**5-inch freestyle FPV quadcopter frame**

**Who and why**
- An FPV flying school lends quadcopters to pupils learning freestyle. They crash most days, outdoors, on grass and gravel.
- The school fits its own electronics and needs a bare frame kit that it can repair at the field.

**What it must take**
- Four motors, 28 mm across, with M3 holes 16 to 19 mm apart. The 5.1-inch (130 mm) propellers turn about 20 mm above the motor seat.
- Flight boards up to 38 mm square, on M3 holes at 20 x 20 or 30.5 x 30.5 mm.
- A 30 x 30 mm video transmitter with M3 holes at 20 x 20 mm. Its SMA antenna socket (20 mm long, 8 mm hexagon) sits at the tail.
- A 19 x 19 x 20 mm camera: body 10 mm deep, M2 side screws 4 mm behind its face, 14 mm lens. It tilts by hand from level to 45°.
- A strapped battery and an action camera on top, 0.41 kg together.

**Targets**
- Frame mass: 125 g at most.
- Carrying case: 250 x 210 x 40 mm inside.
- Propellers clear each other by 15 mm and the body by 5 mm.
- Full thrust of 15 N per motor at 0.8 kg flying mass, with constant vibration.
- Survives a 100 N knock at a motor, on the nose or on the antenna mounting.
- A broken arm is changed with one hand tool, with the flight boards left in place.

**Making and price**
- 300 kits a year, at a middle price.
- Made by a small model-aircraft workshop. It cannot cut carbon- or glass-fibre sheet, and cannot print rubbery plastics.

---

### What the crashes and the motors ask

Full thrust is 15 N at each motor. With 60 N lifting 0.8 kg, the 0.41 kg on top pulls back with 60 × 0.41/0.8 = 31 N. A 100 N knock at a motor is almost seven times the thrust and acts on the same lever, so it sizes the arms. The mass limit of 125 g works against it.

### Where the propellers go

The discs turn at about the height of the body, so they must miss it as well as each other. A square layout with 15 mm between discs puts the motors 72.5 mm from the centreline. Each disc then reaches to within 8 mm of that line, and a 19 mm camera does not fit between them. Widening the square until the nose clears by 5 mm, with motors at ±83 mm both ways, makes the frame about 208 mm long, which leaves only 1 mm at each end of the case.

I therefore use an X that is wider than it is long, with motors at (±88.6, ±73.3) mm and a diagonal of 230 mm. Neighbours front to rear stand 146.6 mm apart, which leaves 17 mm between discs. The nose is just under 30 mm wide and clears them by 9 mm.

### Separate arms in a clamp

A frame with arms and deck in one plate has fewer joints, but one broken arm scraps it. I make four separate arms and clamp their roots between the main plate, which runs from nose to tail, and a short bottom plate. A full-length bottom plate would add mass where there is nothing to clamp.

Each arm has two M3 screws, 14.3 mm apart. The outer one runs into a standoff. The inner one stands at a corner of the 20 mm board pattern, passes through a press nut in the main plate and continues into the bay as a stud for the boards. The root is forked round it, open toward the centre, so the arm can leave while the stud stays. Neighbouring roots stand 0.1 mm apart and back each other up in a sideways knock.

Four more press nuts sit on the 30.5 mm pattern. For large boards the same four screws move there, again through bottom plate and arm.

### The arm, and a sheet cut elsewhere

The arm is 5 mm thick. It is 8 mm wide at the neck near the motor and widens toward the root. The worst section lies 82 mm from the motor, just before the root flares, where the arm is 13.3 mm wide. The knock gives 100 × 82/(13.3 × 5²/6) = 148 MPa there; full thrust gives 22 MPa. At 4 mm the arm would have half the stiffness and carry 231 MPa.

Of the sheets that the workshop can cut, aluminium would bear this, yet arms and plates in aluminium bring the kit to about 160 g. Phenolic laminate is light enough and carries full thrust, but not the knock: I would expect the main plate to give from about 60 N and the arm from about 94 N.

Pupils crash most days, so arms and plates are carbon laminate of 600 MPa, bought in ready cut, with fibres along each arm. That is four times the arm's stress in the knock. The two phenolic figures put the main plate's stress at 148 × 94/60, about 230 MPa, which leaves it a margin of 2.6 at most, where the fibres run along that stress. The arms load the plate on the diagonals, where a sheet with fibres only lengthwise and across is much weaker, so it has layers on the diagonals too. Arm and main plate are both to be tested.

### A 20 mm bay

Eight standoffs, 5 mm across and 20 mm long, hold the top plate over the main plate. They are aluminium 6061-T6; steel would add about 10 g. At 0.8 N m an M3 screw pulls about 0.8/(0.2 × 0.003) = 1,330 N. The small end chamfers leave 9.3 mm² of face, so the standoff bears at 143 MPa. Carbon beds in less under that than phenolic would, but the screws still need retightening after the first flights.

Turned cup washers, 8 mm across, spread the load of the countersunk heads at sixteen places. The four middle screws of the top plate sit flush in the plate instead, so that the battery lies flat.

### Tilting the camera between two plates

Its screws sit 10.3 mm above the main plate and 9.7 mm below the top plate. As the camera tilts, its front corner swings √(9.5² + 4²) = 10.3 mm from the screws and its rear corner √(9.5² + 6²) = 11.2 mm. Both would strike. A taller bay would cost height everywhere, so I cut local reliefs: 1 mm deep in the main plate and 0.8 mm in the top plate. The top plate is also notched for the lens.

The screws run in level slots, because the camera must slide back as it tilts to keep its lower front edge at the nose standoffs. This reaches 45°. Friction of the two side screws holds the angle.

The slots are in two nylon cheeks joined by a low bridge. The mount slides over the nose standoffs and the plates shut it in.

### Holding the antenna without a soft print

A rubbery sleeve would simply stretch over the tail standoffs; nylon does not. Each sleeve of the holder has a closed collar with a 5.3 mm bore, which slips on and takes knocks. Under it two sprung jaws with a 4.9 mm bore grip the knurl. The jaw bore is held to −0.13/+0.08 mm and gauged.

The barrel rises 35° toward the rear, so the antenna stands steeper when the craft pitches nose-down. The socket enters from below the tail and seats on a 2 mm wall, keyed by its hexagon.

### How 300 kits are made

Plates and arms are bought in ready cut from carbon sheet, with the camera's reliefs and the countersinks milled. They are routed: holes first, then windows, then the outline. This needs no dies, but inside corners must be round, so the plate windows have 0.8 mm radii. The arm is flat and the same from both faces, so one shape, turned over, serves all four corners. Standoffs and washers are turned and anodised. The camera mount and antenna holder are printed in PA12 powder; a mould would not pay at this volume.

Press nuts and DIN 7991 M3 screws are bought. The 30 mm stack screws must be fully threaded: the nut sits 9.7 to 12.7 mm below the top of the head, where a standard screw of that length is still plain.

### Wires

Motor wires are taped along the arms. The camera lead runs back over the bridge. The transmitter sits just ahead of the antenna holder, 0.3 mm clear of its sleeves, and its coaxial lead enters the barrel from the front.

### Building it and changing an arm

1. Press the nuts into the main plate, lay on the arms and the bottom plate, and fit the inner screws loosely.
2. Fit the outer screws into the middle standoffs, then the nose and tail standoffs. Tighten crosswise with removable threadlocker.
3. Slide on the two prints and close with the top plate.

To change an arm, take out its outer screw, ease the inner one by a turn and slide the arm off diagonally. All frame screws take a 2 mm key.

### Check against the brief

- **Mass:** met, about 108 g.
- **Case:** met, 224 x 183 x 35.4 mm in 250 x 210 x 40 mm.
- **Propeller clearance:** met, 17 mm between discs and 9 mm to the nose.
- **Interfaces:** met, with motor slots for 16 to 19 mm, board holes at 20 and 30.5 mm, and 43.6 mm between the middle standoffs for a 38 mm board. The webs beside the transmitter's holes are only 1.8 mm wide. A socket longer than 20 mm may need the holder taken off.
- **Camera tilt:** met at nominal sizes, 0 to 45°, but the camera's rear corner clears the main plate's relief by less than 0.1 mm. Not shown with the tolerances of camera, standoffs and milling: slot height and relief depths have to be set with these added in.
- **Full thrust:** met, 22 MPa in the arm and about 35 MPa in the main plate, against 600 MPa along the fibres. Vibration is to be tested: I expect the arm to ring at about 130 Hz, or 7,800 rpm, which must first be compared with the motors' speeds.
- **Battery and action camera:** met for strength, as 31 N midway between the middle standoffs gives the top plate 31 × 48.6/4/(9 × 2²/6) = 63 MPa. The strap's way isn't settled: the stack screws end 1.2 mm from the plate and stand 17 mm clear of each other, so its size has to be agreed with the school.
- **Knock at a motor:** up or down, met by calculation in the arm, with 600 MPa along the fibres against 148 MPa. Not shown in the main plate, at about 230 MPa: its margin is smaller where its fibres cross the stress at a slant, so its strength has to be worked out for the layers chosen. Both are to be tested. A sideways knock at the root is still to be worked out, with the fork below.
- **Knock on the nose:** to be tested. The reliefs would leave phenolic no margin; carbon is about four times as strong, but they cut through its outer layers, so the strength of what is left must be calculated before the plates are ordered.
- **Knock on the antenna mounting:** to be tested. I expect the collars to yield locally without breaking. Their walls need a sum before release, and the collars more height if the holder would come loose, as the transmitter leaves only 0.3 mm for thicker walls.
- **Arm change:** met with small boards if the motor's screws take the same 2 mm key, missed in part with large ones: there one stack screw comes right out, so the boards must be freed at that corner.
- **Price:** not costed.

The model below still has the short fork. Two things come next, and both hold up the release, as do the open sums above:

1. Have the carbon set, cut and milled, quoted against the middle price.
2. Lengthen the arm's fork out to the 30.5 mm pattern, so that the arm also slides off a stud that carries large boards. This takes material from the root and leaves that stud a lever of only 2.7 mm against the arm's turning one way, where the closed hole has 10.5 mm, so the root's strength and its hold in a sideways knock have to be worked out before the carbon is cut.

design.py (build123d, millimetres) builds the pieces and their assembly, and ends with product, the parts list, where each made piece names the folder of its shop programs. Its other words: bodies: what moves as one, the first standing still; joins: how the copies of a body hold; joints: a tree, each at 0 in the pose drawn; after: joints that move first; order: each copy with the way it comes from, and how far; show: about six seconds of the product at work; comes_out: pulls right out; yearly: how many are made in a year; spec: the ratings, loads, sizes and flows of such a product; tools: tool points with their payload; tolerances: datums, sizes and fits that matter, by piece.

FILE: design.py
"""Diamondback 5-inch freestyle quadcopter frame, as the kit is sold: no motors, boards or battery.

The frame lies on its back with its nose toward -y. "Top" and "bottom" in the names mean the flying attitude.
"""

import math

from build123d import *


# Layout: a squashed X about the stack centre
MOTOR_DIAGONAL = 230
MOTOR_BEARING = 39.6  # of a motor axis, from the cross axis
ARM_ANGLE = 37.5  # of an arm's centre line
MOTOR_X = MOTOR_DIAGONAL / 2 * math.cos(math.radians(MOTOR_BEARING))
MOTOR_Y = MOTOR_DIAGONAL / 2 * math.sin(math.radians(MOTOR_BEARING))
SMALL_STACK = 20  # standard 20 x 20 flight stack, M3
LARGE_STACK = 30.5  # standard 30.5 x 30.5 flight stack, M3
VTX_SQUARE, VTX_Y = 20, 45.6  # standard 20 x 20 video transmitter; a board of 30 x 30 clears the antenna holder
MIDDLE_POST = (10, 24.3)
NOSE_POST = (10.5, -67.2)
TAIL_POST = (6.8, 64.7)
M3, M3_PITCH, M3_CORE, M3_CLEAR = 3, 0.5, 2.5, 3.2

LAMINATE = "carbon fibre laminate"  # arms and plates are bought in ready cut, with fibres along each arm and, in the main plate, on the diagonals too
PLATE_T = 2
ARM_T = 5

# Outlines are corners (x, y, radius). Plates: the half at +x, from nose to tail.
WAIST = (19, 0, 36)
CLAMP_FLANK = [(22.6, 12, 1), (17.9, 19.4, 40)]  # NUT_LAND_R from the press nuts of the large stack
CLAMP_END = [(11.9, 29.2, 3.9), (0, 24.7, 18)]
FANG = [(11, -78, 0.5), (15.4, -68.5, 18)]
TAIL_POINT = [(10, 66.8, 8), (6.8, 71, 0.6), (3.2, 65.7, 3)]
CLAMP_SIDE = [*[(x, -y, r) for x, y, r in CLAMP_FLANK[::-1]], WAIST, *CLAMP_FLANK]
BOTTOM_HALF = [*[(x, -y, r) for x, y, r in CLAMP_END[::-1]], *CLAMP_SIDE, *CLAMP_END]
MAIN_HALF = [(0, -68.6, 18), (6.6, -69.9, 2.5), *FANG, (12.6, -48, 110), (13, -27, 8), *CLAMP_SIDE,
             (13, 27, 8), (13.8, 37.6, 5), (11.4, 41.4, 6), (11.4, 50.2, 6), (14.3, 55.6, 4.5), (11.1, 60.8, 10), *TAIL_POINT]
LENS_NOTCH = [(6.8, -55.3, 6), (7.2, -68.2, 8)]  # takes a lens of 14 at full tilt
TOP_HALF = [*LENS_NOTCH, *FANG, (12.4, -48, 110), (12.3, -31, 3), (14.6, -27.4, 5), (14.6, -21, 5),
            (12.1, -17.5, 3), (11.6, 17.5, 3), (14.6, 21, 5), (14.6, 27.4, 5), (11.4, 31, 3), (10.8, 60, 30), *TAIL_POINT]

# Chevron windows: one row of scales from tail to nose, shared by the three plates
SPINE_W = 3.8
WINDOW_FIRST, WINDOW_PITCH = 52.6, 9.65  # rear corner at the spine
WINDOW_W, WINDOW_WIDENS = 5.4, 0.3  # the first one, and more for each row
WINDOW_L, WINDOW_LENGTHENS = 6.3, 0.12
WINDOW_SLANT = 46
WINDOW_R = 0.8
BOTTOM_ROWS = (4, 5, 6, 7)
TOP_ROWS = (0, 1, 2, *BOTTOM_ROWS, 9, 10)
MAIN_ROWS = (*BOTTOM_ROWS, 9, 10, 11)
LAND_R, NUT_LAND_R = 3.9, 4.4  # laminate that a window leaves round a clamp screw and a press nut
VTX_ROWS, VTX_LAND = (0, 1, 2), 3.4  # these rows stop short of the transmitter's screws, since a thinner web chips in routing

# Arm: x along it from the motor axis. The pad's half runs from the point to the neck.
ARM_POINT = (30.4, 0, 0.7)
PAD_HALF = [(18, 4.8, 60), (7.2, 10.6, 3), (0, 8.9, 16), (-7.3, 10.7, 2.5), (-18.6, 3.6, 27)]
MOTOR_PATTERN = (16, 19)  # standard motor base: M3 holes 16 to 19 across
SHAFT_HOLE = 8
TIP_WINDOW = [(9.3, -4.6, 1.1), (22.8, 0, 1.1), (9.3, 4.6, 1.1)]
# The root, about the stack centre: a lobe round the outer screw, and a fork round the inner one
ROOT_PLAY = 0.05  # to each centre plane, where the four roots meet and back each other up in a knock
ROOT = [(16.9, 24.3, 6), (6.3, 31.4, 3.6), (6, 15.6, 16),
        (ROOT_PLAY, 7, 1), (ROOT_PLAY, ROOT_PLAY, 0), (10.5, ROOT_PLAY, 1)]  # the faces that meet
FORK_TIP_R = 0.6

# Turned parts, anodised red
ALLOY = "aluminium 6061-T6"
POST_D, POST_L, POST_CHAMFER = 5, 20, 0.15  # small chamfers leave 9 mm2 of end face to bear on the laminate
POST_PLAIN = 1  # at each end; between them a diamond knurl, for the fingers and the antenna holder's jaws
KNURL_PITCH, KNURL_DEPTH, KNURL_ANGLE = 1.6, 0.15, 30
KNURL_STARTS = (7, 25)  # angle of the first right-hand and left-hand groove, half a tooth apart
POST_THREAD_L, POST_MOUTH = 8, 3.2  # thread from each end, and its countersink
CUP_D, CUP_H, CUP_EDGE = 8, 2.2, 0.6  # countersunk, so that the head lies flush with its rim

# Bought parts
HEAD_D, HEAD_RIM = 6, 0.2  # DIN 7991 M3, as are all the screws
SINK_D = HEAD_D + 2 * HEAD_RIM
SOCKET_AF, SOCKET_DEPTH, SCREW_TIP = 2, 1.2, 0.35
# The four stack screws clamp the arms and stand on into the bay as studs. They are drawn on the small pattern. For a large stack
# the same four, with their washers, move out to the large pattern: there too they pass through bottom plate and arm into a press nut,
# so each arm keeps two screws and no stud stands under the board.
STACK_SCREW_L = 30  # bought fully threaded: the standard's plain shank at this length would stop in the press nut
CLAMP_SCREW_L, END_SCREW_L, FLUSH_SCREW_L = 18, 10, 8
NUT_D, NUT_H, NUT_SHANK_L, NUT_HOLE = 5.56, 1.5, 1.5, 4.2  # M3 broaching nut for laminate, on both stack patterns
NUT_EDGE = 0.25
NUT_SHANK_D = NUT_HOLE + 0.06  # its teeth are 4.68 across and cut their own grooves; drawn plain

# Camera bay: a standard 19 mm micro camera, 19 x 19 x 20, its body 10 deep with M2 side screws 4 behind the face, and a lens of 14.
# It tilts from level to 45 degrees. Its lower front edge stays at the nose standoffs, so its screws slide back from y -60.9 to -55.3.
# On the way its corners reach 10.3 above the screws and 11.2 below them, into a relief in each plate.
CAMERA_GAP = 19.5  # the side screws draw the cheeks onto the camera, and so hard against the standoffs
PIVOT_Y, PIVOT_Z = -58.5, 10.3  # middle of the slots; z from the main plate
PIVOT_SLOT_L, PIVOT_SLOT_W = 9.4, 2.6
RELIEF_W, RELIEF_R = 20, 0.8
MAIN_RELIEF = (-59.6, -53.8, 1)  # front, rear and depth
TOP_RELIEF = (-64.4, -51, 0.8)

# Printed parts: z = 0 is the face that stands on the main plate
PRINTED = "PA12"
SLIP_BORE, BORE_MOUTH = POST_D + 0.3, POST_D + 0.7  # slides over the knurl as printed, and its lead-in
LENS_WAY = 17  # bares the standoffs, which leave 16 for the lens
BARED_Y, BARED_Z = -69.4, 5  # a standoff is bare behind and above these, where its sleeve would thin out to nothing
CHEEK_H = POST_L - 0.2
CHEEK_REAR = -51
CHEEK_HOOK = [(LENS_WAY / 2, NOSE_POST[1], 0), (LENS_WAY / 2, -65.1, 0), (6.8, -65.1, 0.8), (6.8, -67.6, 4)]  # ends ahead of the camera
CHEEK = [(CAMERA_GAP / 2, CHEEK_REAR, 0), (CAMERA_GAP / 2, NOSE_POST[1], 0), *CHEEK_HOOK, *FANG, (13.1, CHEEK_REAR, 0.8)]
BRIDGE_FRONT = MAIN_RELIEF[1]
BRIDGE_T, BRIDGE_BEVEL = 2.5, 1.8  # the camera's back leans over the bevel
SLEEVE_D, SLEEVE_H, SLEEVE_EDGE, SLEEVE_BLEND = 7.6, 8, 0.5, 1
# Nylon does not stretch as TPU does. A T-slot on a sleeve's inner side frees two sprung jaws at its foot, which press on the knurl;
# the closed collars above them are a slip fit and take the knocks
JAW_BORE, JAW_H, JAW_SLOT, JAW_TURN = POST_D - 0.1, 3, 1, 30
JAW_LIMITS = [-0.13, 0.08]  # of the jaws' bore, checked with pin gauges: it grips at the upper limit and springs back at the lower
COLLAR_SHIFT = 0.15  # of the collar's bore toward the jaws, so that the standoff does not bind in it as they spread
BARREL_D, BARREL_L, BARREL_SLOPE, BARREL_EDGE = 18, 13, 35, 0.6
BARREL_FOOT = (74.2, 6)  # y and z of the middle of its front face
SMA_HOLE = 6.7  # standard SMA bulkhead socket, 1/4-36, 6.35 across
SMA_WALL, SMA_WALL_AT = 2, 10  # a socket 20 long goes in from below the tail, and its lead has room to bend
FLANGE_AF, FLANGE_L = 8.4, 2  # keys the socket's hexagon of 8 while the antenna is screwed on
BARREL_BORE = 13  # room for the socket to swing in at the front, and for an 8 mm box spanner on its nut at the rear
# A strut blends from a sleeve into the barrel's wall. Its side (y, z) rises from the deck to the barrel's underside.
STRUT_PLAN = [(6.4, 64.7, 0), (10.5, 65.4, 0), (8.8, 73, 20), (7.4, 78, 0), (5.6, 78, 0), (6.4, 72, 10)]
STRUT_SIDE = [(60, 0, 0), (73.4, 0, 4), (78, 3.8, 0), (78, SLEEVE_H, 0), (60, SLEEVE_H, 0)]

# Heights over the floor
TOP_Z = CUP_H
POST_Z = TOP_Z + PLATE_T
MAIN_Z = POST_Z + POST_L
ARM_Z = MAIN_Z + PLATE_T
BOTTOM_Z = ARM_Z + ARM_T
BELLY_Z = BOTTOM_Z + PLATE_T


def pair(x, y):
    return [(x, y), (-x, y)]


def four(x, y):
    return [(x, y), (-x, y), (-x, -y), (x, -y)]


INNER_SCREWS = four(SMALL_STACK / 2, SMALL_STACK / 2)
STACK_HOLES = four(LARGE_STACK / 2, LARGE_STACK / 2)
MIDDLE_POSTS = four(*MIDDLE_POST)
END_POSTS = pair(*NOSE_POST) + pair(*TAIL_POST)
VTX_HOLES = [(x, VTX_Y + y) for x, y in four(VTX_SQUARE / 2, VTX_SQUARE / 2)]
ARM_PLACE = Location((MOTOR_X, MOTOR_Y, 0), (0, 0, ARM_ANGLE))
UP = (Align.CENTER, Align.CENTER, Align.MIN)


def on_arm(x, y):
    """A point of the frame in the arm's own coordinates."""
    point = (ARM_PLACE.inverse() * Pos(x, y)).position
    return point.X, point.Y


ARM_HOLES = [on_arm(*MIDDLE_POSTS[0]), on_arm(*STACK_HOLES[0])]


def profile(corners):
    """A face through corners (x, y, radius)."""
    with BuildSketch(mode=Mode.PRIVATE) as sketch:
        Polygon(*[c[:2] for c in corners], align=None)
        for x, y, radius in corners:
            if radius:
                fillet(sketch.vertices().sort_by_distance((x, y, 0))[0], radius)
    return sketch.sketch


def whole(half):
    """Both sides of a plate's outline."""
    return half + [(-x, y, r) for x, y, r in half[::-1] if x]


def windows(rows, screws=(), nuts=(), widest=math.inf):
    """The chevron windows of these rows, kept clear of the screws, with the round corners that a cutter leaves."""
    with BuildSketch(mode=Mode.PRIVATE) as sketch:
        for row in rows:
            x, y = SPINE_W / 2, WINDOW_FIRST - row * WINDOW_PITCH
            width, length = min(WINDOW_W + row * WINDOW_WIDENS, widest), WINDOW_L + row * WINDOW_LENGTHENS
            rise = width * math.tan(math.radians(WINDOW_SLANT))
            Polygon((x, y), (x, y - length), (x + width, y + rise - length), (x + width, y + rise), align=None)
        offset(amount=-WINDOW_R, mode=Mode.REPLACE)
        for places, land in ((screws, LAND_R), (nuts, NUT_LAND_R)):
            if places:
                with Locations(*places):
                    Circle(land + WINDOW_R, mode=Mode.SUBTRACT)
        offset(amount=WINDOW_R, mode=Mode.REPLACE)
        mirror(about=Plane.YZ)
    return sketch.sketch


def relief(front, rear):
    """The outline of a shallow pocket for the camera's corners, on a plate's bay side."""
    with BuildSketch(Plane.XY.offset(PLATE_T), mode=Mode.PRIVATE) as sketch:
        with Locations((0, (front + rear) / 2)):
            RectangleRounded(RELIEF_W, rear - front, RELIEF_R)
    return sketch.sketch


def make_arm():
    """One shape for all four corners: two are turned over."""
    root = [(*on_arm(x, y), r) for x, y, r in ROOT]
    outline = profile([ARM_POINT, *PAD_HALF, *root, *[(x, -y, r) for x, y, r in PAD_HALF[::-1]]])
    with BuildPart() as arm:
        with BuildSketch() as blank:
            add(outline)
            # The fork is open toward the centre: the arm slides off its stack screw
            SlotCenterPoint(on_arm(0, 0), on_arm(*INNER_SCREWS[0]), M3_CLEAR, mode=Mode.SUBTRACT)
            fillet(blank.vertices().sort_by_distance((*on_arm(0, 0), 0))[:2], FORK_TIP_R)
        extrude(amount=ARM_T)
        with BuildSketch():
            Circle(SHAFT_HOLE / 2)
            with PolarLocations(sum(MOTOR_PATTERN) / 4, 4, start_angle=45):
                SlotCenterToCenter((MOTOR_PATTERN[1] - MOTOR_PATTERN[0]) / 2, M3_CLEAR)
            add(profile(TIP_WINDOW))
        extrude(amount=ARM_T, mode=Mode.SUBTRACT)
        with Locations(*ARM_HOLES):
            Hole(M3_CLEAR / 2)
    return arm.part


def make_bottom_plate():
    """The short plate that clamps the arm roots to the main plate."""
    with BuildPart() as plate:
        extrude(profile(whole(BOTTOM_HALF)), PLATE_T, dir=(0, 0, 1))
        extrude(windows(BOTTOM_ROWS, INNER_SCREWS), PLATE_T, dir=(0, 0, 1), mode=Mode.SUBTRACT)
        with Locations(*INNER_SCREWS, *MIDDLE_POSTS, *STACK_HOLES):
            Hole(M3_CLEAR / 2)
    return plate.part


def make_main_plate():
    """The deck from nose to tail, which carries camera, stack and transmitter. The bay is at +z."""
    front, rear, depth = MAIN_RELIEF
    with BuildPart() as plate:
        extrude(profile(whole(MAIN_HALF)), PLATE_T, dir=(0, 0, 1))
        extrude(windows(MAIN_ROWS, MIDDLE_POSTS, INNER_SCREWS), PLATE_T, dir=(0, 0, 1), mode=Mode.SUBTRACT)
        extrude(windows(VTX_ROWS, MIDDLE_POSTS, widest=(VTX_SQUARE - SPINE_W) / 2 - VTX_LAND), PLATE_T, dir=(0, 0, 1), mode=Mode.SUBTRACT)
        extrude(relief(front, rear), depth, dir=(0, 0, -1), mode=Mode.SUBTRACT)
        with Locations(*MIDDLE_POSTS, *END_POSTS, *VTX_HOLES):
            Hole(M3_CLEAR / 2)
        with Locations(*INNER_SCREWS, *STACK_HOLES):
            Hole(NUT_HOLE / 2)
    return plate.part


def make_top_plate():
    """The battery lies on z = 0; the bay is at +z."""
    front, rear, depth = TOP_RELIEF
    with BuildPart() as plate:
        extrude(profile(whole(TOP_HALF)), PLATE_T, dir=(0, 0, 1))
        extrude(windows(TOP_ROWS, MIDDLE_POSTS), PLATE_T, dir=(0, 0, 1), mode=Mode.SUBTRACT)
        extrude(relief(front, rear), depth, dir=(0, 0, -1), mode=Mode.SUBTRACT)
        with Locations(*END_POSTS):
            Hole(M3_CLEAR / 2)
        # Flush screws under the battery
        with Locations(*[Location(post, (180, 0, 0)) for post in MIDDLE_POSTS]):
            CounterSinkHole(M3_CLEAR / 2, SINK_D / 2, counter_sink_angle=90)
    return plate.part


def make_standoff():
    teeth, knurled = round(math.pi * POST_D / KNURL_PITCH), POST_L - 2 * POST_PLAIN
    twist = math.degrees(knurled * math.tan(math.radians(KNURL_ANGLE)) / (POST_D / 2))
    with BuildPart() as post:
        Cylinder(POST_D / 2, POST_L, align=UP)
        chamfer(post.edges().filter_by(GeomType.CIRCLE), POST_CHAMFER)
        with Locations(Pos(0, 0, POST_L), Rot(180, 0, 0)):
            CounterSinkHole(M3 / 2, POST_MOUTH / 2, POST_THREAD_L, counter_sink_angle=90)
        Hole(M3_CORE / 2)
        # Vee grooves of each hand
        for hand, start in zip((1, -1), KNURL_STARTS):
            with BuildSketch(Plane.XY.offset(POST_PLAIN), mode=Mode.PRIVATE) as grooves:
                with PolarLocations(POST_D / 2, teeth, start_angle=start):
                    RegularPolygon(KNURL_DEPTH, 4)
            add([Solid.extrude_linear_with_rotation(groove, (0, 0, POST_PLAIN), (0, 0, knurled), hand * twist)
                 for groove in grooves.sketch.faces()], mode=Mode.SUBTRACT)
    return post.part


def make_cup_washer():
    with BuildPart() as cup:
        Cylinder(CUP_D / 2, CUP_H, align=UP)
        fillet(cup.edges().filter_by(GeomType.CIRCLE).sort_by(Axis.Z)[-1], CUP_EDGE)
        with Locations((0, 0, CUP_H)):
            CounterSinkHole(M3_CLEAR / 2, SINK_D / 2, counter_sink_angle=90)
    return cup.part


def make_camera_mount():
    """Two cheeks that follow the fangs, joined by a low bridge behind the camera. It slides onto the nose standoffs; the plates shut it in."""
    with BuildPart() as mount:
        extrude(profile(CHEEK), CHEEK_H, dir=(0, 0, 1))
        mirror(about=Plane.YZ)
        with BuildSketch(Plane.YZ):
            Polygon((BRIDGE_FRONT, 0), (CHEEK_REAR, 0), (CHEEK_REAR, BRIDGE_T), (BRIDGE_FRONT + BRIDGE_BEVEL, BRIDGE_T),
                    (BRIDGE_FRONT, BRIDGE_T - BRIDGE_BEVEL), align=None)
        extrude(amount=CAMERA_GAP / 2, both=True)
        with Locations(*[Location(post, (180, 0, 0)) for post in pair(*NOSE_POST)]):
            CounterSinkHole(SLIP_BORE / 2, BORE_MOUTH / 2, CHEEK_H, counter_sink_angle=60)
        # The way for the lens is open at the top, so that it can swing up into the top plate's notch
        with BuildSketch(Plane.XZ.offset(-PIVOT_Y)):
            with Locations((0, PIVOT_Z + CHEEK_H / 2)):
                SlotCenterToCenter(CHEEK_H, LENS_WAY, rotation=90)
        extrude(amount=PIVOT_Y - FANG[0][1], mode=Mode.SUBTRACT)
        with Locations((0, BARED_Y, BARED_Z)):
            Box(CAMERA_GAP, PIVOT_Y - BARED_Y, CHEEK_H, align=(Align.CENTER, Align.MIN, Align.MIN), mode=Mode.SUBTRACT)
        with BuildSketch(Plane.YZ):
            with Locations((PIVOT_Y, PIVOT_Z)):
                SlotOverall(PIVOT_SLOT_L, PIVOT_SLOT_W)
        extrude(amount=CAMERA_GAP, both=True, mode=Mode.SUBTRACT)
    return mount.part


def make_antenna_holder():
    """A sloping barrel for the video antenna's socket, on two sleeves."""
    slope = math.radians(BARREL_SLOPE)
    foot = Plane((0, *BARREL_FOOT), x_dir=(1, 0, 0), z_dir=(0, math.cos(slope), math.sin(slope)))
    with BuildPart() as holder:
        # One sleeve with its strut
        with BuildSketch() as plan:
            with Locations(TAIL_POST):
                Circle(SLEEVE_D / 2)
            add(profile(STRUT_PLAN))
            fillet(plan.vertices().sort_by_distance(Vector(TAIL_POST) + (0, SLEEVE_D / 2))[0], SLEEVE_BLEND)
        extrude(amount=SLEEVE_H)
        extrude(Plane.YZ * profile(STRUT_SIDE), BARREL_D, dir=(1, 0, 0), mode=Mode.INTERSECT)
        fillet(holder.edges().filter_by(Axis.Z, reverse=True).filter_by(Axis.X, reverse=True), SLEEVE_EDGE)
        with Locations(Location(TAIL_POST, (180, 0, 0))):
            CounterSinkHole(JAW_BORE / 2, BORE_MOUTH / 2, SLEEVE_H, counter_sink_angle=60)
        with Locations(Location((*TAIL_POST, JAW_H), (0, 0, JAW_TURN))):
            with Locations((-COLLAR_SHIFT, 0)):
                Cylinder(SLIP_BORE / 2, SLEEVE_H, align=UP, mode=Mode.SUBTRACT)
            Box(SLEEVE_D, 2 * SLEEVE_D, JAW_SLOT, align=(Align.MAX, Align.CENTER, Align.MIN), mode=Mode.SUBTRACT)
            with Locations((0, 0, JAW_SLOT / 2)):  # the slot ends round at the jaws' roots
                Cylinder(JAW_SLOT / 2, 2 * SLEEVE_D, rotation=(90, 0, 0), mode=Mode.SUBTRACT)
            Box(SLEEVE_D, JAW_SLOT, JAW_H, align=(Align.MAX, Align.CENTER, Align.MAX), mode=Mode.SUBTRACT)
        mirror(about=Plane.YZ)
        with Locations(foot):
            Cylinder(BARREL_D / 2, BARREL_L, align=UP)
        fillet(holder.edges().filter_by(GeomType.CIRCLE).sort_by(Axis.Y)[-1], BARREL_EDGE)
        # The socket comes in from the front, and its nut from the rear
        with Locations(foot):
            Cylinder(BARREL_BORE / 2, SMA_WALL_AT - FLANGE_L, align=UP, mode=Mode.SUBTRACT)
            Cylinder(SMA_HOLE / 2, BARREL_L, align=UP, mode=Mode.SUBTRACT)
        with BuildSketch(foot.offset(SMA_WALL_AT)):
            RegularPolygon(FLANGE_AF / 2, 6, major_radius=False, rotation=30)
        extrude(amount=-FLANGE_L, mode=Mode.SUBTRACT)
        with Locations(foot.offset(SMA_WALL_AT + SMA_WALL)):
            Cylinder(BARREL_BORE / 2, BARREL_L, align=UP, mode=Mode.SUBTRACT)
    return holder.part


def make_screw(length):
    """Countersunk, with a hexagon socket; the top of the head is at z = 0."""
    with BuildPart() as screw:
        with BuildSketch(Plane.XZ):
            Polygon((0, 0), (0, -length), (M3 / 2 - SCREW_TIP, -length), (M3 / 2, SCREW_TIP - length),
                    (M3 / 2, (M3 - SINK_D) / 2), (HEAD_D / 2, -HEAD_RIM), (HEAD_D / 2, 0), align=None)
        revolve(axis=Axis.Z)
        with BuildSketch():
            RegularPolygon(SOCKET_AF / 2, 6, major_radius=False)
        extrude(amount=-SOCKET_DEPTH, mode=Mode.SUBTRACT)
    return screw.part


def make_press_nut():
    with BuildPart() as nut:
        Cylinder(NUT_D / 2, NUT_H, align=UP)
        chamfer(nut.edges().filter_by(GeomType.CIRCLE).sort_by(Axis.Z)[-1], NUT_EDGE)
        with Locations((0, 0, -NUT_SHANK_L)):
            Cylinder(NUT_SHANK_D / 2, NUT_SHANK_L, align=UP)
        Hole(M3 / 2)
    return nut.part


def upright(x, y, z):
    return Location((x, y, z))


def flipped(x, y, z):
    return Location((x, y, z), (0, 180, 0))


if __name__ == "__main__":
    arm, standoff, cup, nut = make_arm(), make_standoff(), make_cup_washer(), make_press_nut()
    stack_screw, clamp_screw = make_screw(STACK_SCREW_L), make_screw(CLAMP_SCREW_L)
    end_screw, flush_screw = make_screw(END_SCREW_L), make_screw(FLUSH_SCREW_L)
    assembly = Compound(children=[
        flipped(0, 0, ARM_Z) * make_main_plate(),  # Main plate-1
        upright(0, 0, BOTTOM_Z) * make_bottom_plate(),  # Bottom plate-1
        upright(0, 0, TOP_Z) * make_top_plate(),  # Top plate-1
        upright(0, 0, ARM_Z) * ARM_PLACE * arm,  # Arm-1
        flipped(0, 0, BOTTOM_Z) * ARM_PLACE * arm,  # Arm-2
        upright(0, 0, ARM_Z) * Rot(0, 0, 180) * ARM_PLACE * arm,  # Arm-3
        flipped(0, 0, BOTTOM_Z) * Rot(0, 0, 180) * ARM_PLACE * arm,  # Arm-4
        flipped(0, 0, MAIN_Z) * make_camera_mount(),  # Camera mount-1
        flipped(0, 0, MAIN_Z) * make_antenna_holder(),  # Antenna holder-1
        *[upright(x, y, POST_Z) * standoff for x, y in MIDDLE_POSTS + END_POSTS],  # Standoff
        *[flipped(x, y, MAIN_Z) * nut for x, y in INNER_SCREWS + STACK_HOLES],  # Press nut
        *[upright(x, y, BELLY_Z) * cup for x, y in INNER_SCREWS + MIDDLE_POSTS],  # Cup washer
        *[upright(x, y, ARM_Z) * cup for x, y in END_POSTS],  # Cup washer
        *[flipped(x, y, TOP_Z) * cup for x, y in END_POSTS],  # Cup washer
        *[upright(x, y, BELLY_Z + CUP_H) * stack_screw for x, y in INNER_SCREWS],  # Stack screw
        *[upright(x, y, BELLY_Z + CUP_H) * clamp_screw for x, y in MIDDLE_POSTS],  # Clamp screw
        *[upright(x, y, ARM_Z + CUP_H) * end_screw for x, y in END_POSTS],  # End screw
        *[flipped(x, y, TOP_Z - CUP_H) * end_screw for x, y in END_POSTS],  # End screw
        *[flipped(x, y, TOP_Z) * flush_screw for x, y in MIDDLE_POSTS],  # Flush screw
    ])


def copies(name, first, last):
    return [f"{name}-{n}" for n in range(first, last + 1)]


def bought_screw(length, grams, thread=""):
    return {"bought": f"DIN 7991 countersunk socket screw M3x{length}{thread}", "material": "steel", "grams": grams, "finish": BLACK_STEEL,
            "threads": [{"male": True, "d": M3, "pitch": M3_PITCH, "from": [0, 0, (M3 - SINK_D) / 2], "to": [0, 0, -length]}]}


CARBON, RED_METAL, RED_PRINT, BLACK_STEEL = "#2a2a2d plastic", "#c8201e anodised", "#e0161a plastic", "blackened steel"
ABOVE, BELOW = [0, 0, 1], [0, 0, -1]
CLAMP_SCREW_OUT, STACK_SCREW_OUT = 360 * CLAMP_SCREW_L / M3_PITCH, 360 * STACK_SCREW_L / M3_PITCH
SCREW_EASED, ARM_OUT = 360, 40
THRUST = 15  # N, a 2207 motor at full throttle
PAYLOAD_KG, FLYING_KG = 0.41, 0.8  # battery and action camera on the top plate; all in flight
KNOCK = 100  # N, at a motor, on the nose or on the antenna holder

product = {
    "name": "Diamondback 5-inch freestyle FPV quadcopter frame",
    "yearly": 300,
    "pieces": {
        "Arm": {"folder": "arm", "material": LAMINATE, "finish": CARBON},
        "Main plate": {"folder": "main_plate", "material": LAMINATE, "finish": CARBON},
        "Bottom plate": {"folder": "bottom_plate", "material": LAMINATE, "finish": CARBON},
        "Top plate": {"folder": "top_plate", "material": LAMINATE, "finish": CARBON},
        "Standoff": {"folder": "standoff", "material": ALLOY, "finish": RED_METAL},
        "Cup washer": {"folder": "cup_washer", "material": ALLOY, "finish": RED_METAL},
        "Camera mount": {"folder": "camera_mount", "material": PRINTED, "finish": RED_PRINT},
        "Antenna holder": {"folder": "antenna_holder", "material": PRINTED, "finish": RED_PRINT},
        "Press nut": {"bought": "broaching press nut M3 with knurled shank, type KF2", "material": "steel", "grams": 0.3, "finish": BLACK_STEEL,
                      "threads": [{"male": False, "d": M3, "pitch": M3_PITCH, "from": [0, 0, NUT_H], "to": [0, 0, -NUT_SHANK_L]}]},
        "Stack screw": bought_screw(STACK_SCREW_L, 1.7, ", fully threaded"),
        "Clamp screw": bought_screw(CLAMP_SCREW_L, 1),
        "End screw": bought_screw(END_SCREW_L, 0.6),
        "Flush screw": bought_screw(FLUSH_SCREW_L, 0.5),
    },
    # The frame is rigid and has no driven axis. Its one movement is by hand, the change of a broken arm:
    # the clamp screw comes out, the stack screw is eased, which frees that corner of the clamp, and the forked root slides off it.
    # On the large pattern the stack screw comes right out.
    # All four arms change so; one is listed, and its two cup washers, then loose, stay with the frame
    "bodies": {"frame": [], "arm": ["Arm-4"], "clamp screw": ["Clamp screw-4"], "stack screw": ["Stack screw-4"]},
    "joints": [
        {"name": "clamp screw", "type": "screw", "on": "frame", "moves": "clamp screw", "at": [*MIDDLE_POSTS[3], BELLY_Z], "axis": ABOVE,
         "pitch": M3_PITCH, "range": [0, CLAMP_SCREW_OUT], "comes_out": True},
        {"name": "stack screw", "type": "screw", "on": "frame", "moves": "stack screw", "at": [*INNER_SCREWS[3], BELLY_Z], "axis": ABOVE,
         "pitch": M3_PITCH, "range": [0, STACK_SCREW_OUT], "comes_out": True},
        {"name": "arm change", "type": "slide", "on": "frame", "moves": "arm", "at": [*INNER_SCREWS[3], ARM_Z + ARM_T / 2], "axis": [1, -1, 0],
         "range": [0, ARM_OUT], "after": {"clamp screw": CLAMP_SCREW_OUT, "stack screw": SCREW_EASED}, "comes_out": True},
    ],
    "show": [
        {"move": {"clamp screw": CLAMP_SCREW_OUT, "stack screw": SCREW_EASED}, "seconds": 1.5},
        {"move": {"arm change": ARM_OUT}, "seconds": 1.5},
        {"move": {"arm change": 0}, "seconds": 1.5},
        {"move": {"clamp screw": 0, "stack screw": 0}, "seconds": 1.5},
    ],
    "joins": [*[[nut, "Main plate-1", "press"] for nut in copies("Press nut", 1, 8)],
              *[["Antenna holder-1", post, "press"] for post in copies("Standoff", 7, 8)]],
    "order": [
        {"put": ["Main plate-1"]},
        {"put": copies("Press nut", 1, 8), "from": BELOW, "travel": 10},
        *[{"put": [arm], "from": ABOVE, "travel": 15} for arm in copies("Arm", 1, 4)],
        {"put": ["Bottom plate-1"], "from": ABOVE, "travel": 15},
        {"put": copies("Cup washer", 1, 12), "from": ABOVE, "travel": 15},
        {"put": copies("Stack screw", 1, 4), "from": ABOVE, "travel": 35},
        {"put": copies("Clamp screw", 1, 4) + copies("End screw", 1, 4), "from": ABOVE, "travel": 25},
        {"put": copies("Standoff", 1, 8), "from": BELOW, "travel": 20},
        {"put": ["Camera mount-1", "Antenna holder-1"], "from": BELOW, "travel": 30},
        {"put": ["Top plate-1"], "from": BELOW, "travel": 15},
        {"put": copies("Flush screw", 1, 4), "from": BELOW, "travel": 15},
        {"put": copies("Cup washer", 13, 16), "from": BELOW, "travel": 15},
        {"put": copies("End screw", 5, 8), "from": BELOW, "travel": 15},
    ],
    "tolerances": {"Antenna holder": {"features": [{"at": [x, y, JAW_H / 2], "d": JAW_BORE, "size": JAW_LIMITS} for x, y in pair(*TAIL_POST)]}},
    "tools": [{"on": "Top plate-1", "at": [0, 0, TOP_Z], "payload_kg": PAYLOAD_KG}],
    "spec": {"grams": 108,
             "mates": [["Main plate-1", f"holes {LARGE_STACK}"], ["Main plate-1", f"holes {SMALL_STACK}"], *[["Arm-1", f"PCD {d}"] for d in MOTOR_PATTERN]],
             "loads": [*[{"on": f"Arm-{n}", "newtons": THRUST, "way": BELOW, "at": [x, y, ARM_Z]} for n, (x, y) in enumerate(four(MOTOR_X, MOTOR_Y), 1)],
                       {"on": "Top plate-1", "newtons": 4 * THRUST * PAYLOAD_KG / FLYING_KG, "way": ABOVE, "at": [0, 0, TOP_Z]},
                       {"on": "Arm-1", "newtons": KNOCK, "way": BELOW, "at": [MOTOR_X, MOTOR_Y, ARM_Z]},
                       {"on": "Camera mount-1", "newtons": KNOCK, "way": [0, 1, 0], "at": [*FANG[0][:2], MAIN_Z - CHEEK_H / 2]},
                       {"on": "Antenna holder-1", "newtons": KNOCK, "way": ABOVE}]},
}
